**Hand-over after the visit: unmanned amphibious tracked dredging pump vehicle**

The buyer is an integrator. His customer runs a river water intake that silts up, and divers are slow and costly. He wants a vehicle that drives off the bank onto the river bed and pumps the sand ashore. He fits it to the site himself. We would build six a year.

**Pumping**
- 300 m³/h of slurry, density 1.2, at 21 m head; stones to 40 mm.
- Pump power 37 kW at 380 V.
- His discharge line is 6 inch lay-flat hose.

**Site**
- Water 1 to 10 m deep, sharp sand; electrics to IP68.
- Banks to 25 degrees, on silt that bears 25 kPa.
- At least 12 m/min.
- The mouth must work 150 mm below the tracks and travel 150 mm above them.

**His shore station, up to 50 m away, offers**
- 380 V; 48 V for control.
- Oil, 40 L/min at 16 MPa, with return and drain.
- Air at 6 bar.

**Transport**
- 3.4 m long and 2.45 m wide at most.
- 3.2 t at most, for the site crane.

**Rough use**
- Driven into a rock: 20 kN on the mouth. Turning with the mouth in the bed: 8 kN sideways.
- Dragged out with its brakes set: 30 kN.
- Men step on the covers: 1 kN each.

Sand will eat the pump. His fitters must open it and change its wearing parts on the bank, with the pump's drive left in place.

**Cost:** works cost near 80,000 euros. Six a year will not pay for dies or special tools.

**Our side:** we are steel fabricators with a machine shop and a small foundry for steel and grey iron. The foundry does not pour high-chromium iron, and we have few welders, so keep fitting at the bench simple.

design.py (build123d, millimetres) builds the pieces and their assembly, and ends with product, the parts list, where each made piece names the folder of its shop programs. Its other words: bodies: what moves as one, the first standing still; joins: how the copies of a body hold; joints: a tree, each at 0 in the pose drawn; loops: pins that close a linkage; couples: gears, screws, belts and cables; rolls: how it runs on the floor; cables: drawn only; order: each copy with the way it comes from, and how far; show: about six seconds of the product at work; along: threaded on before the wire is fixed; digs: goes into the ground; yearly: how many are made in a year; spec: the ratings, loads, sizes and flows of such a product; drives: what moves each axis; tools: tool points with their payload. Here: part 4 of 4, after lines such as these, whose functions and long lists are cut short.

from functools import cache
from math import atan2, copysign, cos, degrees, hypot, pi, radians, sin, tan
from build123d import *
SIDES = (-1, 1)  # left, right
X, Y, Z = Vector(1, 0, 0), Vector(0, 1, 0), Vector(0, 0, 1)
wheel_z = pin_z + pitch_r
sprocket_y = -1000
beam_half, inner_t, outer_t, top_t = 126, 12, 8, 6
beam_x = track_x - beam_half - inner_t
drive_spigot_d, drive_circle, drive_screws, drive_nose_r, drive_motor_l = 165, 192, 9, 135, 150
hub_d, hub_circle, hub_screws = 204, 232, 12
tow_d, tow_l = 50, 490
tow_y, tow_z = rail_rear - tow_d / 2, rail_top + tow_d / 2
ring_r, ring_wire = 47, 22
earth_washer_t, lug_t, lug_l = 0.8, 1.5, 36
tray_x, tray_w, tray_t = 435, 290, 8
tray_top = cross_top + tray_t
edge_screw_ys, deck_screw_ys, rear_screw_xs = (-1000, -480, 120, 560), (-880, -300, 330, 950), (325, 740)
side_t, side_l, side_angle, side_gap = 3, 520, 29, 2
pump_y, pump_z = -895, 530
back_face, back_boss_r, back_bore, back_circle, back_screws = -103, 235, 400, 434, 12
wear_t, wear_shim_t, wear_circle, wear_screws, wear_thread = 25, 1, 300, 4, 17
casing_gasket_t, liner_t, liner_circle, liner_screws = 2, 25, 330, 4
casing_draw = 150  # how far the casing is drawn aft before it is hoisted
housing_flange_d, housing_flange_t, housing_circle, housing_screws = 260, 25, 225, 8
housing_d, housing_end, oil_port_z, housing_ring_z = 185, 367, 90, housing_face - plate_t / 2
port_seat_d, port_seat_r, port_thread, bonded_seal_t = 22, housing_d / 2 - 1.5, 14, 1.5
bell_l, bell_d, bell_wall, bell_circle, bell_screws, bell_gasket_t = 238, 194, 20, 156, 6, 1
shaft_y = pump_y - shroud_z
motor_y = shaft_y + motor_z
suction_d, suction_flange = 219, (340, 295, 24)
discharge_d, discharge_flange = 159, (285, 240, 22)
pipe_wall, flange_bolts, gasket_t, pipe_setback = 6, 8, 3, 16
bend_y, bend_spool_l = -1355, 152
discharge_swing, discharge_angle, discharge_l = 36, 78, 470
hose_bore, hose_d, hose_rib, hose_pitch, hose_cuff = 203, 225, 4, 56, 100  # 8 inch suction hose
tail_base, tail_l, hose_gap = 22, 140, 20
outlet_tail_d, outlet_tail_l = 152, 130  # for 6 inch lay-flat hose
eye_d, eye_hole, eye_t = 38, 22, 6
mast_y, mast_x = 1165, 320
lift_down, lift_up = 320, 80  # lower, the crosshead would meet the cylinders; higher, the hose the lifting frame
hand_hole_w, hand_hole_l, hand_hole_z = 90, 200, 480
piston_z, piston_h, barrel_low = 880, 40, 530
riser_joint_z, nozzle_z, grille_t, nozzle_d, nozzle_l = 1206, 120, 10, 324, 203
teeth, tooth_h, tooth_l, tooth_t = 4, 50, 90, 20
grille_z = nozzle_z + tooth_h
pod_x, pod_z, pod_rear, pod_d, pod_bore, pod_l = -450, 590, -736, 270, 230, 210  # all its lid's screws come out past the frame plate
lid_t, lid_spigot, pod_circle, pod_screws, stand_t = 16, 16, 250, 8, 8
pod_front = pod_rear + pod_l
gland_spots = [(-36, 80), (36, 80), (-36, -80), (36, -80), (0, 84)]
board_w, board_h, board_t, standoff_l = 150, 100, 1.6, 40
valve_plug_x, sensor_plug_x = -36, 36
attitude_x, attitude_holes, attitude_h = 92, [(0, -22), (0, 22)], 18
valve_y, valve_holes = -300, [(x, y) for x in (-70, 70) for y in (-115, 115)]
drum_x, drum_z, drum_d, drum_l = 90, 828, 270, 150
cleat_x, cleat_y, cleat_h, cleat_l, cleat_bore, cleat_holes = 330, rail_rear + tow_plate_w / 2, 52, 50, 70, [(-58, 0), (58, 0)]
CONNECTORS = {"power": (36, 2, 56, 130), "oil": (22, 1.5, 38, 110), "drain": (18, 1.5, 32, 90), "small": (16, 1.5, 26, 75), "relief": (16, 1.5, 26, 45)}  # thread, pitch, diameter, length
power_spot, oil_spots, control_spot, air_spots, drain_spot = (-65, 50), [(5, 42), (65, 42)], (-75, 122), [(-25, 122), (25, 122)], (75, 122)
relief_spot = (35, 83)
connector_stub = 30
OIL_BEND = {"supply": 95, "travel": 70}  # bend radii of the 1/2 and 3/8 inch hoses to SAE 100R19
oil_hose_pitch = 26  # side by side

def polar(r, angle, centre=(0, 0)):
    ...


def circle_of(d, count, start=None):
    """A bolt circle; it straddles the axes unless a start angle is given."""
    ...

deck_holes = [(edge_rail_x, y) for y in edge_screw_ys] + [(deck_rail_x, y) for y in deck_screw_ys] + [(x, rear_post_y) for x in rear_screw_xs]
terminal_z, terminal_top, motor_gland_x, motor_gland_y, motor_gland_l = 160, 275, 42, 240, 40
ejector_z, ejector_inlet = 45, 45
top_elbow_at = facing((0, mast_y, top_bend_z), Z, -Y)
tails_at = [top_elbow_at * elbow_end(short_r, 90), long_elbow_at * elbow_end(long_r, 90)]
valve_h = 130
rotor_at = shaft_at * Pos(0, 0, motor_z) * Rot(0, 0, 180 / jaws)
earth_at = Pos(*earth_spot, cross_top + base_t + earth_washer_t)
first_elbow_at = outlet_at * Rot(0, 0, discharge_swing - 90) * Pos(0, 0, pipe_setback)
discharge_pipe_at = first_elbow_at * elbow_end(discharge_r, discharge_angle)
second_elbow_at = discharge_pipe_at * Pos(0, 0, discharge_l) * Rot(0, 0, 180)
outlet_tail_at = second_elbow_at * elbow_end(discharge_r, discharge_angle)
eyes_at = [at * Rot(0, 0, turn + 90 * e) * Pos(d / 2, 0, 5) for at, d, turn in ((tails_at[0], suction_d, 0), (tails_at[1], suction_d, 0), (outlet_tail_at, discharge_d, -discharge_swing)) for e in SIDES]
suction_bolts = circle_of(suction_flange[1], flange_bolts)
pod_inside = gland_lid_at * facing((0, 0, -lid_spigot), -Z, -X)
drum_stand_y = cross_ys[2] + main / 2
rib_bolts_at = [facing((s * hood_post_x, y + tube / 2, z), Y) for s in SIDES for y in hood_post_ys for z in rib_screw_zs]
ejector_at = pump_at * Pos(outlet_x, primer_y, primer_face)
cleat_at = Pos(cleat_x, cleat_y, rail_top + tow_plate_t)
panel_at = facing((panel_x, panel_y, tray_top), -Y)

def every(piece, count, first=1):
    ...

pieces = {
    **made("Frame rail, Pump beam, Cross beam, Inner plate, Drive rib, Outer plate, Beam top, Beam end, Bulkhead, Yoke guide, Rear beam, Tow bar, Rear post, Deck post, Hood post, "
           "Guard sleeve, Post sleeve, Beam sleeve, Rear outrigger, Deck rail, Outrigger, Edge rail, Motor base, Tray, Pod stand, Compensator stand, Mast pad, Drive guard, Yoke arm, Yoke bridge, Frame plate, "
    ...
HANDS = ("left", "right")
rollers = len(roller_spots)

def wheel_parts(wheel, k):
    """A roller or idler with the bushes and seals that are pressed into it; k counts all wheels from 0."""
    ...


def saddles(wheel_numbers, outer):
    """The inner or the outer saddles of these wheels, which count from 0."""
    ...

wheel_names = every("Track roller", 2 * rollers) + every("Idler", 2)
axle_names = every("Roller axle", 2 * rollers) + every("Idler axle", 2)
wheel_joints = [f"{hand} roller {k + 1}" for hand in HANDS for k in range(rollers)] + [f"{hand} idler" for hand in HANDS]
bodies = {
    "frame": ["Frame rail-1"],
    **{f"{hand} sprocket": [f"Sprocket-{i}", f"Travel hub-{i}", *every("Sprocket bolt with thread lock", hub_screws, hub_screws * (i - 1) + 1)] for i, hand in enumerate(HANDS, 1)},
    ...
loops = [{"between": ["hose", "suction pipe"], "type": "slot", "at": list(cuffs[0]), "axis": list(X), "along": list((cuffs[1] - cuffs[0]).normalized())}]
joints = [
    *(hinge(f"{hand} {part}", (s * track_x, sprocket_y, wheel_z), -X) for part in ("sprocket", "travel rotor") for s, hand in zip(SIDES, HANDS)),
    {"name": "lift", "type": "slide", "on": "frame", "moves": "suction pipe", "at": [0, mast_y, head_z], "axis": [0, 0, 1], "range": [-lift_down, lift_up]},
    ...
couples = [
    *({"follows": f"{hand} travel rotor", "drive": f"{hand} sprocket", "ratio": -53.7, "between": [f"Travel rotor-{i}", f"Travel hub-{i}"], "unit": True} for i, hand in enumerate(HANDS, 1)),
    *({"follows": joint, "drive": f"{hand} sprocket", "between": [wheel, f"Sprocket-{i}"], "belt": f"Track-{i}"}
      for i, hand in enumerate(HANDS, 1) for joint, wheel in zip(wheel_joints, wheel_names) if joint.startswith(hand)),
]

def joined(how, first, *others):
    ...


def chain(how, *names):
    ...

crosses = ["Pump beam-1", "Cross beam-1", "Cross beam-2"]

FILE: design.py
joins = [
    *joined("weld", "Tow bar-1", "Tow ring-1", "Tow plate-1", *every("Rear beam", 2)),
    *joined("weld", crosses[0], *every("Beam sleeve", 2)),
    *(j for k in range(1, 7) for j in joined("weld", f"Hood post-{k}", *every("Post sleeve", 2, 2 * k - 1))),
    *joined("weld", "Motor base-1", *crosses[1:]),
    *joined("weld", "Pod stand-1", "Tray-1"),
    *joined("weld", "Connector plate-1", "Tray-2"),
    *joined("weld", "Compensator stand-1", crosses[2]),
    *joined("weld", "Hood top-1", "Rib plate-1", *every("Hood rib", 3), *every("Lifting frame post", 2), *every("Lifting frame main post", 2)),
    *joined("weld", "Hood rib-2", *every("Lifting frame main post", 2)),
    *joined("weld", "Rib plate-1", *every("Lifting frame main post", 2)),
    *chain("weld", "Lifting frame side rail-1", "Lifting frame end rail-1", "Lifting frame side rail-2", "Lifting frame end rail-2", "Lifting frame side rail-1"),
    *chain("weld", "Suction flange-1", "Inlet pipe-1", "Lower elbow-1", "Bend spool-1", "Bend spool-2", "Upper elbow-1", "Suction tail-2"),
    *chain("weld", "Discharge flange-1", "Discharge elbow-1", "Discharge pipe-1", "Discharge elbow-2", "Discharge tail-1"),
    *chain("weld", "Suction flange-3", "Top spool-1", "Top elbow-1", "Suction tail-1"),
    *chain("weld", "Suction flange-2", "Nozzle-1", "Grille-1"),
    *joined("weld", "Grille-1", *every("Nozzle tooth", teeth)),
    *joined("weld", "Riser pipe-1", *every("Riser flange", 2), *every("Carriage yoke", 4)),
    *joined("weld", "Riser collar-1", "Top spool-1", *every("Collar ear", 2)),
    *(j for k, tail in enumerate(("Suction tail-1", "Suction tail-2", "Discharge tail-1")) for j in joined("weld", tail, *every("Hose eye", 2, 2 * k + 1))),
    ["Mast flag-1", "Mast upright-1", "weld"], ["Mast hook-1", "Mast upright-2", "weld"],
    *(j for k, wheel in enumerate(wheel_names) for j in joined("press", *wheel_parts(wheel, k))),
    *(j for k, shaft in enumerate(axle_names) for j in joined("press", shaft, *every("Axle collar", 2, 2 * k + 1))),
    *joined("press", "Pump shaft-1", "Impeller bearing inner ring-1", "Pump bearing inner ring-1", "Coupling-1"),
    *([f"Roller sleeve-{k}", f"Side pad-{k}", "press"] for k in range(1, 5)),
    *joined("clamp", "Spiral hose-1", *every("Hose clamp", 2)),
    *joined("press", "Spiral hose-1", "Suction tail-2"),  # stretched over the barbs, as on the front tail, which closes the loop
]
for i in (1, 2):
    two, three, four = 2 * i - 1, 3 * i - 2, 4 * i - 3  # the first of this side's copies, where a side has so many
    nut_rails = [f"{rail}-{i}" for rail, spots in (("Edge rail", edge_screw_ys), ("Deck rail", deck_screw_ys), ("Rear outrigger", rear_screw_xs)) for _ in spots]
    joins += [
        *joined("weld", f"Frame rail-{i}", *crosses, f"Rear beam-{i}", "Tow plate-1", f"Mast pad-{i}", f"Skid plate-{i}"),
        *([rail, f"Rivet nut-{len(deck_holes) * (i - 1) + k}", "crimp"] for k, rail in enumerate(nut_rails, 1)),
        *joined("weld", f"Inner plate-{i}", *every("Drive rib", 2, two), *crosses, f"Beam top-{i}", f"Beam end-{i}", f"Bulkhead-{i}", *every("Yoke guide", 2, four)),
        *joined("weld", f"Outer plate-{i}", f"Beam top-{i}", f"Beam end-{i}", f"Bulkhead-{i}", *every("Yoke guide", 2, four + 2)),
        *(j for k, cross in enumerate(crosses) for j in joined("weld", cross, f"Deck post-{three + k}", f"Hood post-{three + k}")),
        *joined("weld", f"Rear beam-{i}", *every("Guard sleeve", 2, two)),
        *joined("weld", f"Tray-{i}", *crosses[:2]),
        *joined("weld", f"Deck rail-{i}", f"Rear outrigger-{i}", *every("Deck post", 3, three), *every("Outrigger", 3, three)),
        *joined("weld", f"Edge rail-{i}", f"Rear outrigger-{i}", *every("Outrigger", 3, three)),
        *joined("weld", f"Rear outrigger-{i}", *every("Post sleeve", 2, len(rib_bolts_at) + two)),
        *joined("weld", f"Rear post-{i}", f"Post foot-{i}", f"Post bracket-{i}"),
        *(j for outer, plate in enumerate(("Inner plate", "Outer plate")) for j in joined("weld", f"{plate}-{i}", *saddles(range(rollers * (i - 1), rollers * i), outer))),
        *(j for outer in (0, 1) for j in joined("weld", f"Yoke arm-{two + outer}", *saddles([2 * rollers + i - 1], outer))),
        *joined("weld", f"Yoke bridge-{i}", *every("Yoke arm", 2, two)),
        *joined("weld", f"Mast tube-{i}", f"Mast foot-{i}", f"Mast channel-{i}", f"Mast cap-{i}"),
        *joined("weld", f"Mast channel-{i}", f"Mast foot-{i}", *every("Mast tie", 2)),
        *joined("weld", f"Mast upright-{i}", f"Mast cap-{i}"),
        *joined("weld", f"Crosshead boss-{i}", *every("Crosshead arm", 2, two)),
        *joined("weld", f"Carriage plate-{i}", *every("Carriage yoke", 2, two)),
        *joined("weld", f"Lifting frame side rail-{i}", f"Lifting frame post-{i}", f"Lifting frame main post-{i}"),
    ]


def put(names, way=None, travel=150, **more):
    step = {"put": [names] if isinstance(names, str) else names, **more}
    return step if way is None else {**step, "from": list(way), "travel": travel}


def singly(names, way, travel):
    return [put(name, way, travel) for name in names]


def group(name, *steps):
    return {"group": name, "steps": list(steps)}


def stacked(*parts):
    """The steps of a pipe run: each part is offered up along the pipe."""
    return [put(name, Plane(at).z_dir, 200) for name, at in parts]


def eyes(first):
    return [put(f"Hose eye-{first + k}", Plane(eyes_at[first + k - 1]).x_dir, 60) for k in range(2)]


def wheel_group(k, out):
    first = 2 * k + 1
    return group(wheel_joints[k], put(wheel_names[k]),
                 *(put(f"{part}-{first + n}", X * e, 80) for part in ("Wheel bush", "Wheel seal") for n, e in enumerate(SIDES)),
                 put(axle_names[k], X, 300),
                 *(put(f"Axle collar-{n}", X * e, 100) for n, e in enumerate(SIDES, first)),
                 put(f"Axle shim-{k + 1}", -out, 20))


order = [put(every("Frame rail", 2)), put(crosses, Z), put(every("Skid plate", 2), Y)]
for i, (s, hand) in enumerate(zip(SIDES, HANDS), 1):
    four, own = 4 * i - 3, range(rollers * (i - 1), rollers * i)
    order += [
        group(f"{hand} track beam", put(f"Inner plate-{i}"), put(every("Drive rib", 2, 2 * i - 1), -X * s), put(every("Yoke guide", 2, four) + saddles(own, 0), X * s),
              put([f"Beam end-{i}", f"Bulkhead-{i}"], X * s, 300), put(f"Beam top-{i}", X * s, 300),
              group(f"{hand} outer plate", put(f"Outer plate-{i}"), put(every("Yoke guide", 2, four + 2) + saddles(own, 1), -X * s)), put(f"@{hand} outer plate", X * s)),
        put(f"@{hand} track beam", X * s, 300),
    ]
order += [
    put(every("Rear beam", 2), -Y), put(every("Mast pad", 2), Z), put(["Motor base-1", *every("Tray", 2)], Z), put(["Pod stand-1", "Connector plate-1", "Tow plate-1"], Z), put("Compensator stand-1", Y),
    put(every("Deck post", 6) + every("Hood post", 6), Z, 700),
    put(every("Guard sleeve", 4), -Y, 60), put(every("Beam sleeve", 2) + every("Post sleeve", 12), Y, 110),
    group("tow bar", put("Tow bar-1"), put("Tow ring-1", X, 300)), put("@tow bar", -Y),
    put(every("Deck rail", 2), Z), put(every("Rear outrigger", 2), Z), put(every("Post sleeve", 4, len(rib_bolts_at) + 1), -Y, 60),
    put(every("Outrigger", 6), Z), put(every("Edge rail", 2), Z), put(every("Rivet nut", 2 * len(deck_holes)), Z, 30),
]

for i, (s, hand) in enumerate(zip(SIDES, HANDS), 1):
    first, idler, out = rollers * (i - 1), 2 * rollers + i - 1, X * s
    order += [
        wheel_group(idler, out),
        group(f"{hand} yoke", put(f"Yoke bridge-{i}"), *(step for n, e in enumerate(SIDES) for step in (put(f"Yoke arm-{2 * i - 1 + n}", out * e), put(saddles([idler], n), Y))),
              put([f"Track adjuster-{i}", f"Adjuster rod-{i}"], -Y), put(every("Adjuster bolt", 2, 4 * i - 3), Y, 60),
              put(f"@{hand} idler", Y, 400), put(f"Idler bolt with thread lock-{i}", -out, 60), put(f"Grease bolt with thread lock-{idler + 1}", out, 60)),
        put(f"@{hand} yoke", Y, 900), put(every("Adjuster bolt", 2, 4 * i - 1), -Y, 60),
    ]
    for k in range(first, first + rollers - 1):
        order += [wheel_group(k, out), put(f"@{wheel_joints[k]}", -Z, 200)]
    top = first + rollers - 1
    order += [
        wheel_group(top, out), put(f"@{wheel_joints[top]}", path=[list(Z * 45), list(Y * 200), list(out * 500)]),
        put(every("Roller bolt with thread lock", rollers, first + 1), -out, 50), put(every("Grease bolt with thread lock", rollers, first + 1), out, 50),
        put([f"Travel motor-{i}", f"Travel rotor-{i}", f"Travel hub-{i}"], out, 500), *singly(every("Drive bolt with thread lock", drive_screws, drive_screws * (i - 1) + 1), -out, 170),
        put(f"Sprocket-{i}", out, 300), put(every("Sprocket bolt with thread lock", hub_screws, hub_screws * (i - 1) + 1), out, 60),
        put(f"Track-{i}", in_place="wound"),
    ]
order += [
    put(every("Drive guard", 2), Y, 30), put(every("Guard bolt", 4), -Y, 80), put(every("Guard nut", 4), Y, 30),
    group("pod", put("Gland lid-1"), put(every("Gland", len(gland_spots)), Y, 40), put(["Converter-1", "Attitude sensor-1"], -Y, 40), put(every("Converter screw", 2) + every("Sensor screw", 2), -Y, 30),
          put(every("Standoff", 4), -Y, 30), put("Valve driver board-1", -Y, 40), put(every("Board screw", 4), -Y, 20), put("Pod O-ring-1", in_place="opened"), put("Pod tube-1", -Y)),
    put("@pod", path=[list(-Y * 60), list(Z * 600)]), put(every("Pod stand screw", pod_screws), Y, 60),
    group("pod lid", put("Pod lid-1"), put("Pod O-ring-2", in_place="opened")), put("@pod lid", -Y, 80), put(every("Pod lid screw", pod_screws), -Y, 50),
    put("Valve bank-1", Z, 600), put(every("Valve screw", 4), Z, 40), put("Compensator-1", Y), put(every("Compensator screw", 4, 1), -Y, 40),
    group("pump",
          put("Bearing housing-1"), put("Housing O-ring-1", in_place="opened"),
          *singly(["Oil port seal-1", "Oil drain plug-1"], -Z, 60), *singly(["Oil port seal-2", "Oil fitting-1"], Z, 60),
          group("pump shaft", put("Pump shaft-1"), put(["Impeller bearing inner ring-1", "Impeller bearing outer ring-1"], -Y, 280), put(["Pump bearing inner ring-1", "Pump bearing outer ring-1"], Y, 160), put("Key-2", X, 30)),
          put("@pump shaft", Y, 460), put("Mechanical seal-2", -Y, 220), put("Seal sleeve-1", -Y, 180), put("Mechanical seal-1", -Y, 120), put("Seal circlip-1", in_place="opened"), put("Frame plate-1", -Y), put(every("Housing bolt", housing_screws), Y, 450),
          put("Bell gasket-1", Y), put("Bell housing-1", Y), put(every("Bell screw", bell_screws), Y, 280),
          put("Casing gasket-1", -Y), put("Back liner-1", -Y), put(every("Liner bolt seal", liner_screws), Y, 20), put(every("Liner bolt", liner_screws), Y, 60),
          put("Coupling-1", Y, 280), put("Coupling spider-1", Y, 200), put("Motor gasket-1", Y),
          group("motor", put(["Pump motor-1", "Pump motor rotor-1"]), put("Motor key-1", Plane(rotor_at).x_dir, 30), put("Motor coupling hub-1", -Y),  # flush with the shaft's end
                put("Hub set screw with thread lock-1", Plane(rotor_at).x_dir, 30)),
          put("@motor", Y), *singly(every("Motor flange bolt", 4), -Y, 60)),
    put("@pump", Z, 900), put(every("Frame plate bolt", 2), Y, 130), put(every("Motor foot washer", 4), -Z, 20), put(every("Motor foot bolt", 4), -Z, 60),
    *singly(["Earth lock washer-1", "Earth lug-1", "Earth screw-1"], Z, 30),
    # The wet end goes on in the machine, the way it comes off for service
    put("Key-1", X, 30), put("Impeller-1", path=[list(-Y * 80), list(Z * 900)]), put("Impeller cap-1", -Y, 80), put("Impeller bolt with thread lock-1", -Y, 100),
    group("casing", put("Pump casing-1"), put("Wear shim-1", Y, 200), put("Wear plate-1", Y, 200), put(every("Wear plate screw with thread lock", wear_screws), -Y, 80)),
    put("@casing", path=[list(-Y * casing_draw), list(Z * 900)]),
    *(put(f"Casing bolt-{k}", path=[list(Y * 60), list(X * (copysign(170, x) - x)), list(Z * 900)]) for k, (x, _) in enumerate(circle_of(back_circle, back_screws), 1)),
    *(step for i, hand in enumerate(HANDS, 1) for step in (
        group(f"{hand} rear post", put(f"Rear post-{i}"), put(f"Post foot-{i}", -Z), put(f"Post bracket-{i}", Y)), put(f"@{hand} rear post", path=[list(Z * 60), list(-Y * 300)]))),
    *(put(every("Post foot bolt with thread lock", 2, 2 * i + 1), path=[list(Z * 60), list(-X * s * 100), list(-Y * 300)]) for i, s in enumerate(SIDES)), put(every("Post head bolt", 4), -Y, 80),
    put(["Power connector-1", "Control connector-1", "Drain coupler-1", *every("Oil coupler", 2), "Air coupler-1", "Ejector coupler-1", "Air relief valve-1"], -Y, 50),
    put("Tether cleat-1", Z, 60), put(every("Cleat screw with thread lock", 2), Z, 40),
    group("mast", put(every("Mast foot", 2)), put(every("Mast tube", 2), Z), put(every("Mast channel", 2), Z, 900), put(every("Mast tie", 2), Y), put(every("Mast cap", 2), Z),
          put(every("Mast upright", 2), Z), put("Mast flag-1", -X), put("Mast hook-1", -Y)),
    put("@mast", Z, 900), put(every("Mast bolt with thread lock", 8), Z, 60),
    *(put([f"Lift cylinder-{i}", f"Lift rod-{i}"], Z, 1100) for i in (1, 2)), put(every("Cylinder screw", 8), Z, 450),
    group("riser", put("Riser pipe-1"), put(every("Carriage yoke", 2), -X), put(every("Carriage yoke", 2, 3), X), put("Riser flange-1", -Z), put("Riser flange-2", Z),
          put("Carriage plate-1", -X), put("Carriage plate-2", X),
          *(step for i, s in enumerate(SIDES) for step in (
              *(put([f"Mast roller-{k}", f"Mast roller inner ring-{k}"], X * s) for k in (2 * i + 1, 2 * i + 2)),
              *(put(every(part, 2, 2 * i + 1), X * s) for part in ("Roller sleeve", "Carriage bolt with thread lock", "Side pad")))),
          group("nozzle", put("Nozzle-1"), put("Suction flange-2", Z), put("Grille-1", -Z), put(every("Nozzle tooth", teeth), -Z)),
          put("Suction gasket-2", -Z), put("@nozzle", -Z), *singly(every("Riser bolt", 8), Z, 90), *singly(every("Riser nut", 8), -Z, 35)),
    put("@riser", Z, 1400), put("Suction gasket-3", Z),
    group("top bend", put("Top spool-1"), put("Suction flange-3", -Z), put("Riser collar-1", Z, 200), put("Collar ear-1", -X), put("Collar ear-2", X),
          *stacked(("Top elbow-1", top_elbow_at), ("Suction tail-1", tails_at[0])), *eyes(1)),
    put("@top bend", Z, 300), *singly(every("Riser bolt", 8, 9), Z, 90), *singly(every("Riser nut", 8, 9), -Z, 35),
    put(every("Rod washer", 2), Z), put(every("Rod spacer", 2), Z),
    *(step for i, hand in enumerate(HANDS) for step in (
        group(f"{hand} crosshead", put(f"Crosshead boss-{i + 1}"), put(every("Crosshead arm", 2, 2 * i + 1), -X * SIDES[i])), put(f"@{hand} crosshead", Z))),
    put(every("Rod washer", 2, 3), Z, 60), put(every("Rod nut", 2), Z, 60), put(every("Crosshead bolt", 4), Y, 80), put(every("Crosshead nut", 4), -Y, 40),
    group("lifting frame", put("Hood top-1"), put([*every("Hood rib", 3), "Rib plate-1"], -Z), put(every("Lifting frame post", 2) + every("Lifting frame main post", 2), Z),
          put(every("Lifting frame side rail", 2), Z), put(every("Lifting frame end rail", 2), Z), put(every("Eye bolt", 2), Z, 40), put(every("Eye bolt nut", 2), -Z, 30)),
    put("@lifting frame", Z, 300), put(every("Rib bolt", 8), Y, 80), put(every("Main rib bolt", 4), Y, 95),
    group("suction bend", put("Suction flange-1"), put(every("Inlet pipe", 1), -Y), put("Lower elbow-1", -Y), put("Bend spool-1", Z), put("Bend spool-2", Z), put("Upper elbow-1", Z), put("Suction tail-2", Y), *eyes(3)),
    put("Suction gasket-1", -Y, 40), put("@suction bend", -Y, 600),
    *(put(f"Inlet bolt-{k}", path=[list(-Y * 55), list(X * 2 * x + Z * 120)]) if k in (2, 3) else put(f"Inlet bolt-{k}", -Y, 55) for k, (x, _) in enumerate(suction_bolts, 1)),
    put("Priming ejector-1", -Y, 40),
    put("Left deck-1", path=[list(Z * 10), list(-X * 1000)]), put("Right deck-1", path=[list(Z * 10), list(X * 1000)]), put(every("Deck screw with thread lock", 2 * len(deck_holes)), Z, 30),
    *(step for i, s in enumerate(SIDES) for way in [(s * sin(radians(side_angle)), 0, cos(radians(side_angle)))] for step in (put(f"Hood side-{i + 1}", way), put(every("Hood screw with thread lock", 6, 6 * i + 1), way, 30))),
    group("discharge", put("Discharge flange-1"), *stacked(("Discharge elbow-1", first_elbow_at), ("Discharge pipe-1", discharge_pipe_at), ("Discharge elbow-2", second_elbow_at), ("Discharge tail-1", outlet_tail_at)), *eyes(5)),
    put("Discharge gasket-1", Z, 60), put("@discharge", path=[list(Z * 30), list(X * 600)]), *singly(every("Outlet bolt", flange_bolts), Z, 55),
    *(put(f"Hose clamp-{k}", Plane(at).z_dir, 150) for k, at in enumerate(tails_at, 1)), put("Spiral hose-1", in_place="threaded"),  # through the lifting frame, then onto both tails
]


def cable(d, finish, stations, body="frame"):
    """A station is a point and the way that the line runs there."""
    return {"d": d, "finish": finish, "through": [[body, [round(v, 1) for v in p], [round(v, 3) for v in Vector(w).normalized()]] for p, w in stations]}


def smooth(points, start=None, end=None):
    points = [Vector(p) for p in points]
    ways = [(b - a).normalized() + (c - b).normalized() for a, b, c in zip(points, points[1:], points[2:])]
    return list(zip(points, [start or points[1] - points[0], *ways, end or points[-1] - points[-2]]))


def line(d, finish, points, start=None, end=None, body="frame"):
    """A cable or hose on one body, running smoothly through its points."""
    return cable(d, finish, smooth(points, start, end), body)


def oil_hose(d, kind, corners):
    """A hydraulic hose: straight runs, and at each corner a bend of its kind's radius."""
    corners = [Vector(p) for p in corners]
    ways = [(b - a).normalized() for a, b in zip(corners, corners[1:])]
    stations = [(corners[0], ways[0])]
    for corner, way_in, way_out in zip(corners[1:], ways, ways[1:]):
        reach = OIL_BEND[kind] * tan(radians(way_in.get_angle(way_out)) / 2)
        arc = Edge.make_tangent_arc(corner - way_in * reach, way_in, corner + way_out * reach)
        stations += [(arc @ (k / 3), arc % (k / 3)) for k in range(4)]
    return cable(d, RUBBER, [*stations, (corners[-1], ways[-1])])


# The tether comes from the bank, over the discharge pipe, down the suction bend and in under the right flap, where the cleat takes its pull.
lashing = Plane(discharge_pipe_at).offset(discharge_l - 70)
across = lashing.z_dir.cross(Z).normalized()
above = across.cross(lashing.z_dir)
tether = [Vector(385, -2455, 50), Vector(550, -1960, 280), Vector(610, -1610, 755), lashing.offset(60).origin - across * 128 - above * 110,
          *(lashing.origin + (across * cos(radians(a)) + above * sin(radians(a))) * 128 for a in (170, 130, 90, 50)),
          Vector(235, -1395, 1130), Vector(140, -1450, 930), Vector(130, -1495, 700), Vector(160, -1540, 450), Vector(235, -1470, 300), Vector(315, -1320, 272),
          *(cleat_at.position + Vector(0, y, cleat_h) for y in (-2 * cleat_l, -cleat_l / 2, cleat_l / 2, cleat_l))]


def in_tether(u, v):
    """The points of the line that lies u and v off the bundle's middle."""
    points, side = [], X
    for a, p, b in zip(tether[:1] + tether, tether, tether[1:] + tether[-1:]):
        way = (b - a).normalized()
        side = (side - way * side.dot(way)).normalized()
        points.append(p + side * u + way.cross(side) * v)
    return points


def at_panel(spot, aft):
    return (panel_at * Pos(*spot, aft)).position


def plugged(d, finish, u, v, kind, spot):
    """A line of the tether, from the bank to the cleat, and on in two even bends to its plug."""
    points, plug = in_tether(u, v), at_panel(spot, CONNECTORS[kind][3])
    chord = (plug - points[-1]).normalized()
    return cable(d, finish, [*smooth(points), ((points[-1] + plug) / 2, chord * 2 * chord.Y - Y), (plug, Y)])


def inboard(d, finish, spot, points, end):
    """A line from the back of a socket into the machine."""
    return line(d, finish, [at_panel(spot, -connector_stub), *points], Y, end)


def into_pod(k, depth=5):
    x, z = gland_spots[k]
    return [(pod_x - x, pod_front + y, pod_z + z) for y in (130, 45, -lid_spigot, -lid_spigot - depth)]


def inside_pod(x, z, height):
    return (pod_inside * Pos(x, z, height)).position


def to_board(k, x):
    """From gland k round the board's edge into the terminal at x."""
    side = 1 if gland_spots[k][1] > 0 else -1
    return [*into_pod(k, 14), inside_pod(x, side * board_h / 2, standoff_l + 7)]


def valve_port(x, y):
    return Vector(tray_x + x, valve_y + y, tray_top + valve_h)


def drive_hose(s, k):
    """k is -1 or 1 for the two working lines, 0 for the case drain between them."""
    port, motor = valve_port(30 * k * s, -10 + 30 * s), Vector(s * (beam_x + inner_t - drive_motor_l), sprocket_y + 28 * k, wheel_z)
    off = oil_hose_pitch * k
    if s > 0:  # over the connector plate
        way = [port + Z * (290 - off), (490, motor.Y, 520 - off), (490, motor.Y, wheel_z)]
    else:  # under the bearing housing and the pod
        way = [port + Z * (140 - off), (0, off - 610, 350), (-460 - off, off - 610, 350), (-460 - off, motor.Y, wheel_z)]
    return oil_hose(18 if k else 10, "travel", [port, *way, motor])


def supply_hose(d, spot, x):
    """From the back of its coupler, in an arch down into the valve bank's inlet section."""
    socket, port = at_panel(spot, -connector_stub), valve_port(x, -95)
    crown = port + Z * 120
    return oil_hose(d, "supply", [socket, socket + Y * 75, crown - Y * 165, crown, port])


def cylinder_hose(s, k):
    """It stays above the cross beams, and enters the mast by the hand hole."""
    port, foot = valve_port(20 * s + 9 * k, 85), Vector(s * mast_x + 17 * k, mast_y, barrel_low)
    x = tray_x + 20 * s + 9 * k
    way = [(x, 150, 380), (x, 640, 340)]
    way += [(x - 70, 880, 390)] if s > 0 else [(280, 800 + 9 * k, 360), (-200, 800 + 9 * k, 360), (foot.X, 920, 400)]
    return line(14, RUBBER, [port, port + Vector(0, 110, 110), *way, foot + Vector(0, -130, -85), foot + Vector(0, -70, -75), foot], Z, Z)


def turns(centre, axis, r, count, d):
    """Rope wound round a pipe."""
    at = Plane(centre, z_dir=axis)
    return [at.from_local_coords((*polar(r, 45 * k), k * d / 7)) for k in range(8 * count + 1)]


def binding(at, body):
    """Wire wound round a cuff of the hose and tied back to the tail's eye."""
    tail = Plane(at)
    wraps = [(*polar(hose_d / 2 + 2, 135 + 45 * k), tail_base + hose_gap + 6 + k * 0.6) for k in range(25)]
    return line(3, "zinc steel", [tail.from_local_coords(p) for p in [(0, (suction_d + eye_d) / 2, 0), (0, (suction_d + eye_d) / 2, tail_base), *wraps]], body=body)


def cable_tie(k):
    """Round the tether at its point k."""
    way = (tether[k] - tether[k - 1]).normalized() + (tether[k + 1] - tether[k]).normalized()
    return line(5, "white plastic", turns(tether[k], way, cleat_bore / 2 + 2, 1, 5))


RUBBER, AIR, ROPE = "black rubber", "#e8254a plastic", "#b09a78 rope"
terminal_y = motor_y + terminal_z + 75
motor_glands = [(-s * motor_gland_x, terminal_y - motor_gland_l, pump_z + motor_gland_y) for s in SIDES]
crossing = [(300, -560, 400), (150, -470, 370), (-130, -440, 370)]
lug_barrel = (earth_at * Pos(lug_l - 10, 0, 5)).position
ring_at = Vector(0, tow_y - 2 * ring_r + tow_d / 2 + ring_wire + 6, tow_z)

# Supplies, all from the shore station, whose stop buttons open the contactor, the oil supply and the 48 V:
#   380 V three-phase, 72 A, 4 x 16 mm2 with earth and two cores for the thermal cut-out: pump cable -> power connector -> pump motor;
#     100 A fuses, 30 mA residual current breaker, starter and overload relay are ashore. A strap earths the frame at the earth screw
#   48 V, 2.5 A: control cable -> control connector -> converter with its fuse;  24 V, 5 A: converter -> board J1, and from there 20 mA to the attitude sensor
#   RS-485: a pair of the control cable -> bus cable -> board J2 -> attitude sensor. Without a telegram for 0.3 s the board drops all solenoids
#   24 V, 0.8 A each: board J4, Q1 to Q6 -> valve cable -> the six solenoids; oil pressure 4-20 mA comes back in it
#   24 V, 50 mA: board J3 -> sensor cable -> the left cylinder's position encoder, 4-20 mA; the right one's is a spare
#   oil, 16 MPa, relieved at 22, 40 L/min: pressure and return hoses -> valve bank -> two hoses to each travel motor and each cylinder;
#     the travel brakes are released by that pressure and set by their springs; the motors' cases drain ashore through a third hose, half inch like the other two
#   air, 1.5 bar: one red tube -> the throttle in its coupler -> a tee -> relief valve, pump motor and pod;  air, 6 bar: the other -> priming ejector.
# Under the covers all lines are strapped to the frame every 400; the straps are left out
cables = [
    plugged(26, RUBBER, 0, 0, "power", power_spot),
    *(plugged(21, RUBBER, u, v, "oil", spot) for (u, v), spot in zip(((12, 21), (24, 0)), oil_spots)),
    plugged(12, RUBBER, -14, 14, "small", control_spot),
    plugged(20, RUBBER, 13, -20, "drain", drain_spot),
    *(plugged(10, AIR, u, v, "small", spot) for (u, v), spot in zip(((-8, -17), (-2, -26)), air_spots)),
    inboard(26, RUBBER, power_spot, [(325, -540, 460), (200, -300, 700), (55, -130, 770), motor_glands[0]], Y),
    *(supply_hose(21, spot, 25 * s) for s, spot in zip(SIDES, oil_spots)),
    inboard(10, RUBBER, drain_spot, [(480, -600, 520), valve_port(0, -165) + Z * 135, valve_port(0, -95)], -Z),
    inboard(10, RUBBER, control_spot, [*crossing, (-250, -350, 470), *into_pod(2, 14), inside_pod(-gland_spots[2][0], -28, 14)], Z),
    inboard(6, RUBBER, control_spot, [*((x, y + 14, z) for x, y, z in crossing), (-300, -320, 600), *to_board(4, 0)], -Z),
    inboard(10, AIR, air_spots[0], [(340, -560, 520), (150, -280, 745), (-30, -130, 770), motor_glands[1]], Y),
    inboard(10, AIR, air_spots[0], [*((x, y + 28, z) for x, y, z in crossing), (-230, -330, 440), *into_pod(3)], -Y),
    inboard(8, AIR, air_spots[0], [(430, -678, 400), at_panel(relief_spot, -connector_stub)], -Y),
    inboard(10, AIR, air_spots[1], [(445, -665, 470), (420, -740, 530), (360, -880, 560), (290, -965, 680), (230, -1025, 765), (ejector_at * Pos(ejector_inlet, 0, ejector_z)).position], -X),
    line(8, RUBBER, [valve_port(-50, 50) - Z * 20, valve_port(-130, 50) - Z * 20, (150, -290, 345), (-200, -290, 345), (-400, -270, 560), *to_board(0, valve_plug_x)], -X, -Z),
    line(6, RUBBER, [(-mast_x, mast_y - 20, barrel_low), (-mast_x, mast_y - 75, hand_hole_z), (-mast_x - 5, mast_y - 140, 470), (-400, 860, 400), (-430, 640, 320), (-430, 100, 330), (-460, -230, 600),
                     *to_board(1, sensor_plug_x)], -Z, -Z),
    *(line(3, RUBBER, [inside_pod(attitude_x, 16 * e, 13), inside_pod(attitude_x - 4, 50 * e, 16), inside_pod(62, 72 * e, 24), inside_pod(14, 66 * e, 32), inside_pod(3, e * board_h / 2, standoff_l + 7)], Z * e, -Z * e)
      for e in SIDES),
    line(4, "red rubber", [inside_pod(0, -28, 14), inside_pod(0, -60, 20), inside_pod(0, -68, 36), inside_pod(0, -board_h / 2, standoff_l + 7)], -Z, Z),
    *(drive_hose(s, k) for s in SIDES for k in (-1, 0, 1)),
    line(8, "#9bbf30 plastic", [(85, terminal_y + 85, 740), (220, 170, 650), (228, 400, 470), (240, 545, 335), lug_barrel + X * 25, lug_barrel], X, -X),
    *(cylinder_hose(s, k) for s in SIDES for k in SIDES),
    line(10, RUBBER, [(drum_x, drum_stand_y + 90, drum_z - drum_d / 2 + 14), (drum_x + 40, drum_stand_y + 80, 640), (190, drum_stand_y, 680), (170, 300, 720), (150, -250, 680), (40, -620, 750),
                      (0, shaft_y + oil_port_z, pump_z + port_seat_r + bonded_seal_t + 26)], -Z, -Z),
    # Ropes that tie the tether to both pipes, and the two recovery lines
    line(12, ROPE, turns((35, bend_y - 22, 915), Z, 162, 2, 12)),
    line(12, ROPE, turns(lashing.offset(55).origin, lashing.z_dir, discharge_d / 2 + 8, 3, 12)),
    line(10, ROPE, [lashing.offset(70).origin - Z * 95, (520, -1400, 900), (490, -1400, 660), (450, -1400, 600), (430, -1400, 680), (480, -1390, 920), lashing.offset(50).origin - Z * 100]),
    line(8, ROPE, [ring_at, ring_at + Vector(-60, -120, -70), (-315, -1860, 60), (-680, -2790, 8)]),
    line(8, ROPE, [ring_at, ring_at + Vector(50, -130, -5), (-25, -1755, 120), (-545, -2920, 8)]),
    line(8, ROPE, [ring_at, ring_at + Vector(-30, 0, 25), (-70, -1165, 275), (-160, -1150, 290)]),
    line(10, ROPE, [(175, -1465, 920), (235, -1455, 880), (300, -1450, 905), (370, -1450, 1015), lashing.offset(60).origin - Z * 105]),
    line(8, ROPE, [lashing.offset(80).origin - Z * 105, (560, -1500, 1122), (650, -1530, 1130), (715, -1540, 1180), (680, -1540, 1250), (645, -1520, 1290)]),
    *(cable_tie(k) for k in (1, 2, 3, 8, 10)),
    *(binding(at, body) for at, body in zip(tails_at, ("suction pipe", "frame"))),
]

product = {
    "name": "Amphibious tracked dredging pump robot",
    "yearly": 6,
    "pieces": pieces,
    "bodies": bodies,
    "joins": joins,
    "joints": joints,
    "couples": couples,
    "loops": loops,
    "rolls": {"along": [0, 1, 0], "wheels": [[f"{hand} sprocket", f"Sprocket-{i}"] for i, hand in enumerate(HANDS, 1)]},
    "drives": [
        *({"joint": f"{hand} sprocket", "by": [f"Travel motor-{i}", f"Travel rotor-{i}"], "rated": 2700, "peak": 3700, "speed": 63, "brake": True} for i, hand in enumerate(HANDS, 1)),
        # Both cylinders together, pushing, at 2.5 and 5 MPa; their load-holding valves are the brake
        {"joint": "lift", "by": ["Lift cylinder-1", "Lift rod-1"], "rated": 9800, "peak": 19600, "speed": 60, "brake": True},
        {"joint": "pump rotor", "by": ["Pump motor-1", "Pump motor rotor-1"], "rated": 360, "peak": 720, "speed": 5880},
    ],
    "tools": [{"on": "Grille-1", "at": [0, mast_y, grille_z], "payload_kg": 60}],
    "digs": ["Nozzle-1", "Grille-1", *every("Nozzle tooth", teeth)],
    "order": order,
    "cables": cables,
    "show": [{"move": {"lift": lift_up}, "seconds": 0.8}, {"move": {"roll": 700}, "seconds": 1.8}, {"move": {"lift": -nozzle_z, "pump rotor": 720}, "seconds": 1.4},
             {"move": {"roll": 1000, "pump rotor": 2880}, "seconds": 1.6, "steady": True}, {"move": {"lift": 0}, "seconds": 0.8}],
    "spec": {
        "grams": 2500000,
        "volts": 380, "watts": 37000, "ip": 68, "depth_m": 10, "use": "vehicle, outdoor, wet",
        "loads": [
            {"on": "Tow ring-1", "newtons": 30000, "way": [0, -1, 0]},  # skidded up a bank with its brakes set
            {"on": "Nozzle-1", "newtons": 20000, "way": [0, -1, 0]},  # driven against a rock until the tracks slip
            {"on": "Nozzle-1", "newtons": 8000, "way": [1, 0, 0]},  # turning on the spot
            *({"on": post, "newtons": 15700, "way": [0, 0, 1]} for post in every("Lifting frame main post", 2)),  # on the crane
            {"in": "Pump casing-1", "bar": 3}, {"in": "Pod tube-1", "bar": 2},
        ],
        # 300 m3/h at 21 m of head, which is 2.5 bar in slurry of density 1.2
        "flows": [{"of": "water", "bar": 2.5, "in": [0, mast_y, grille_z + 40], "out": list(Plane(outlet_tail_at).offset(outlet_tail_l - 20).origin), "bore": 40}],
    },
}
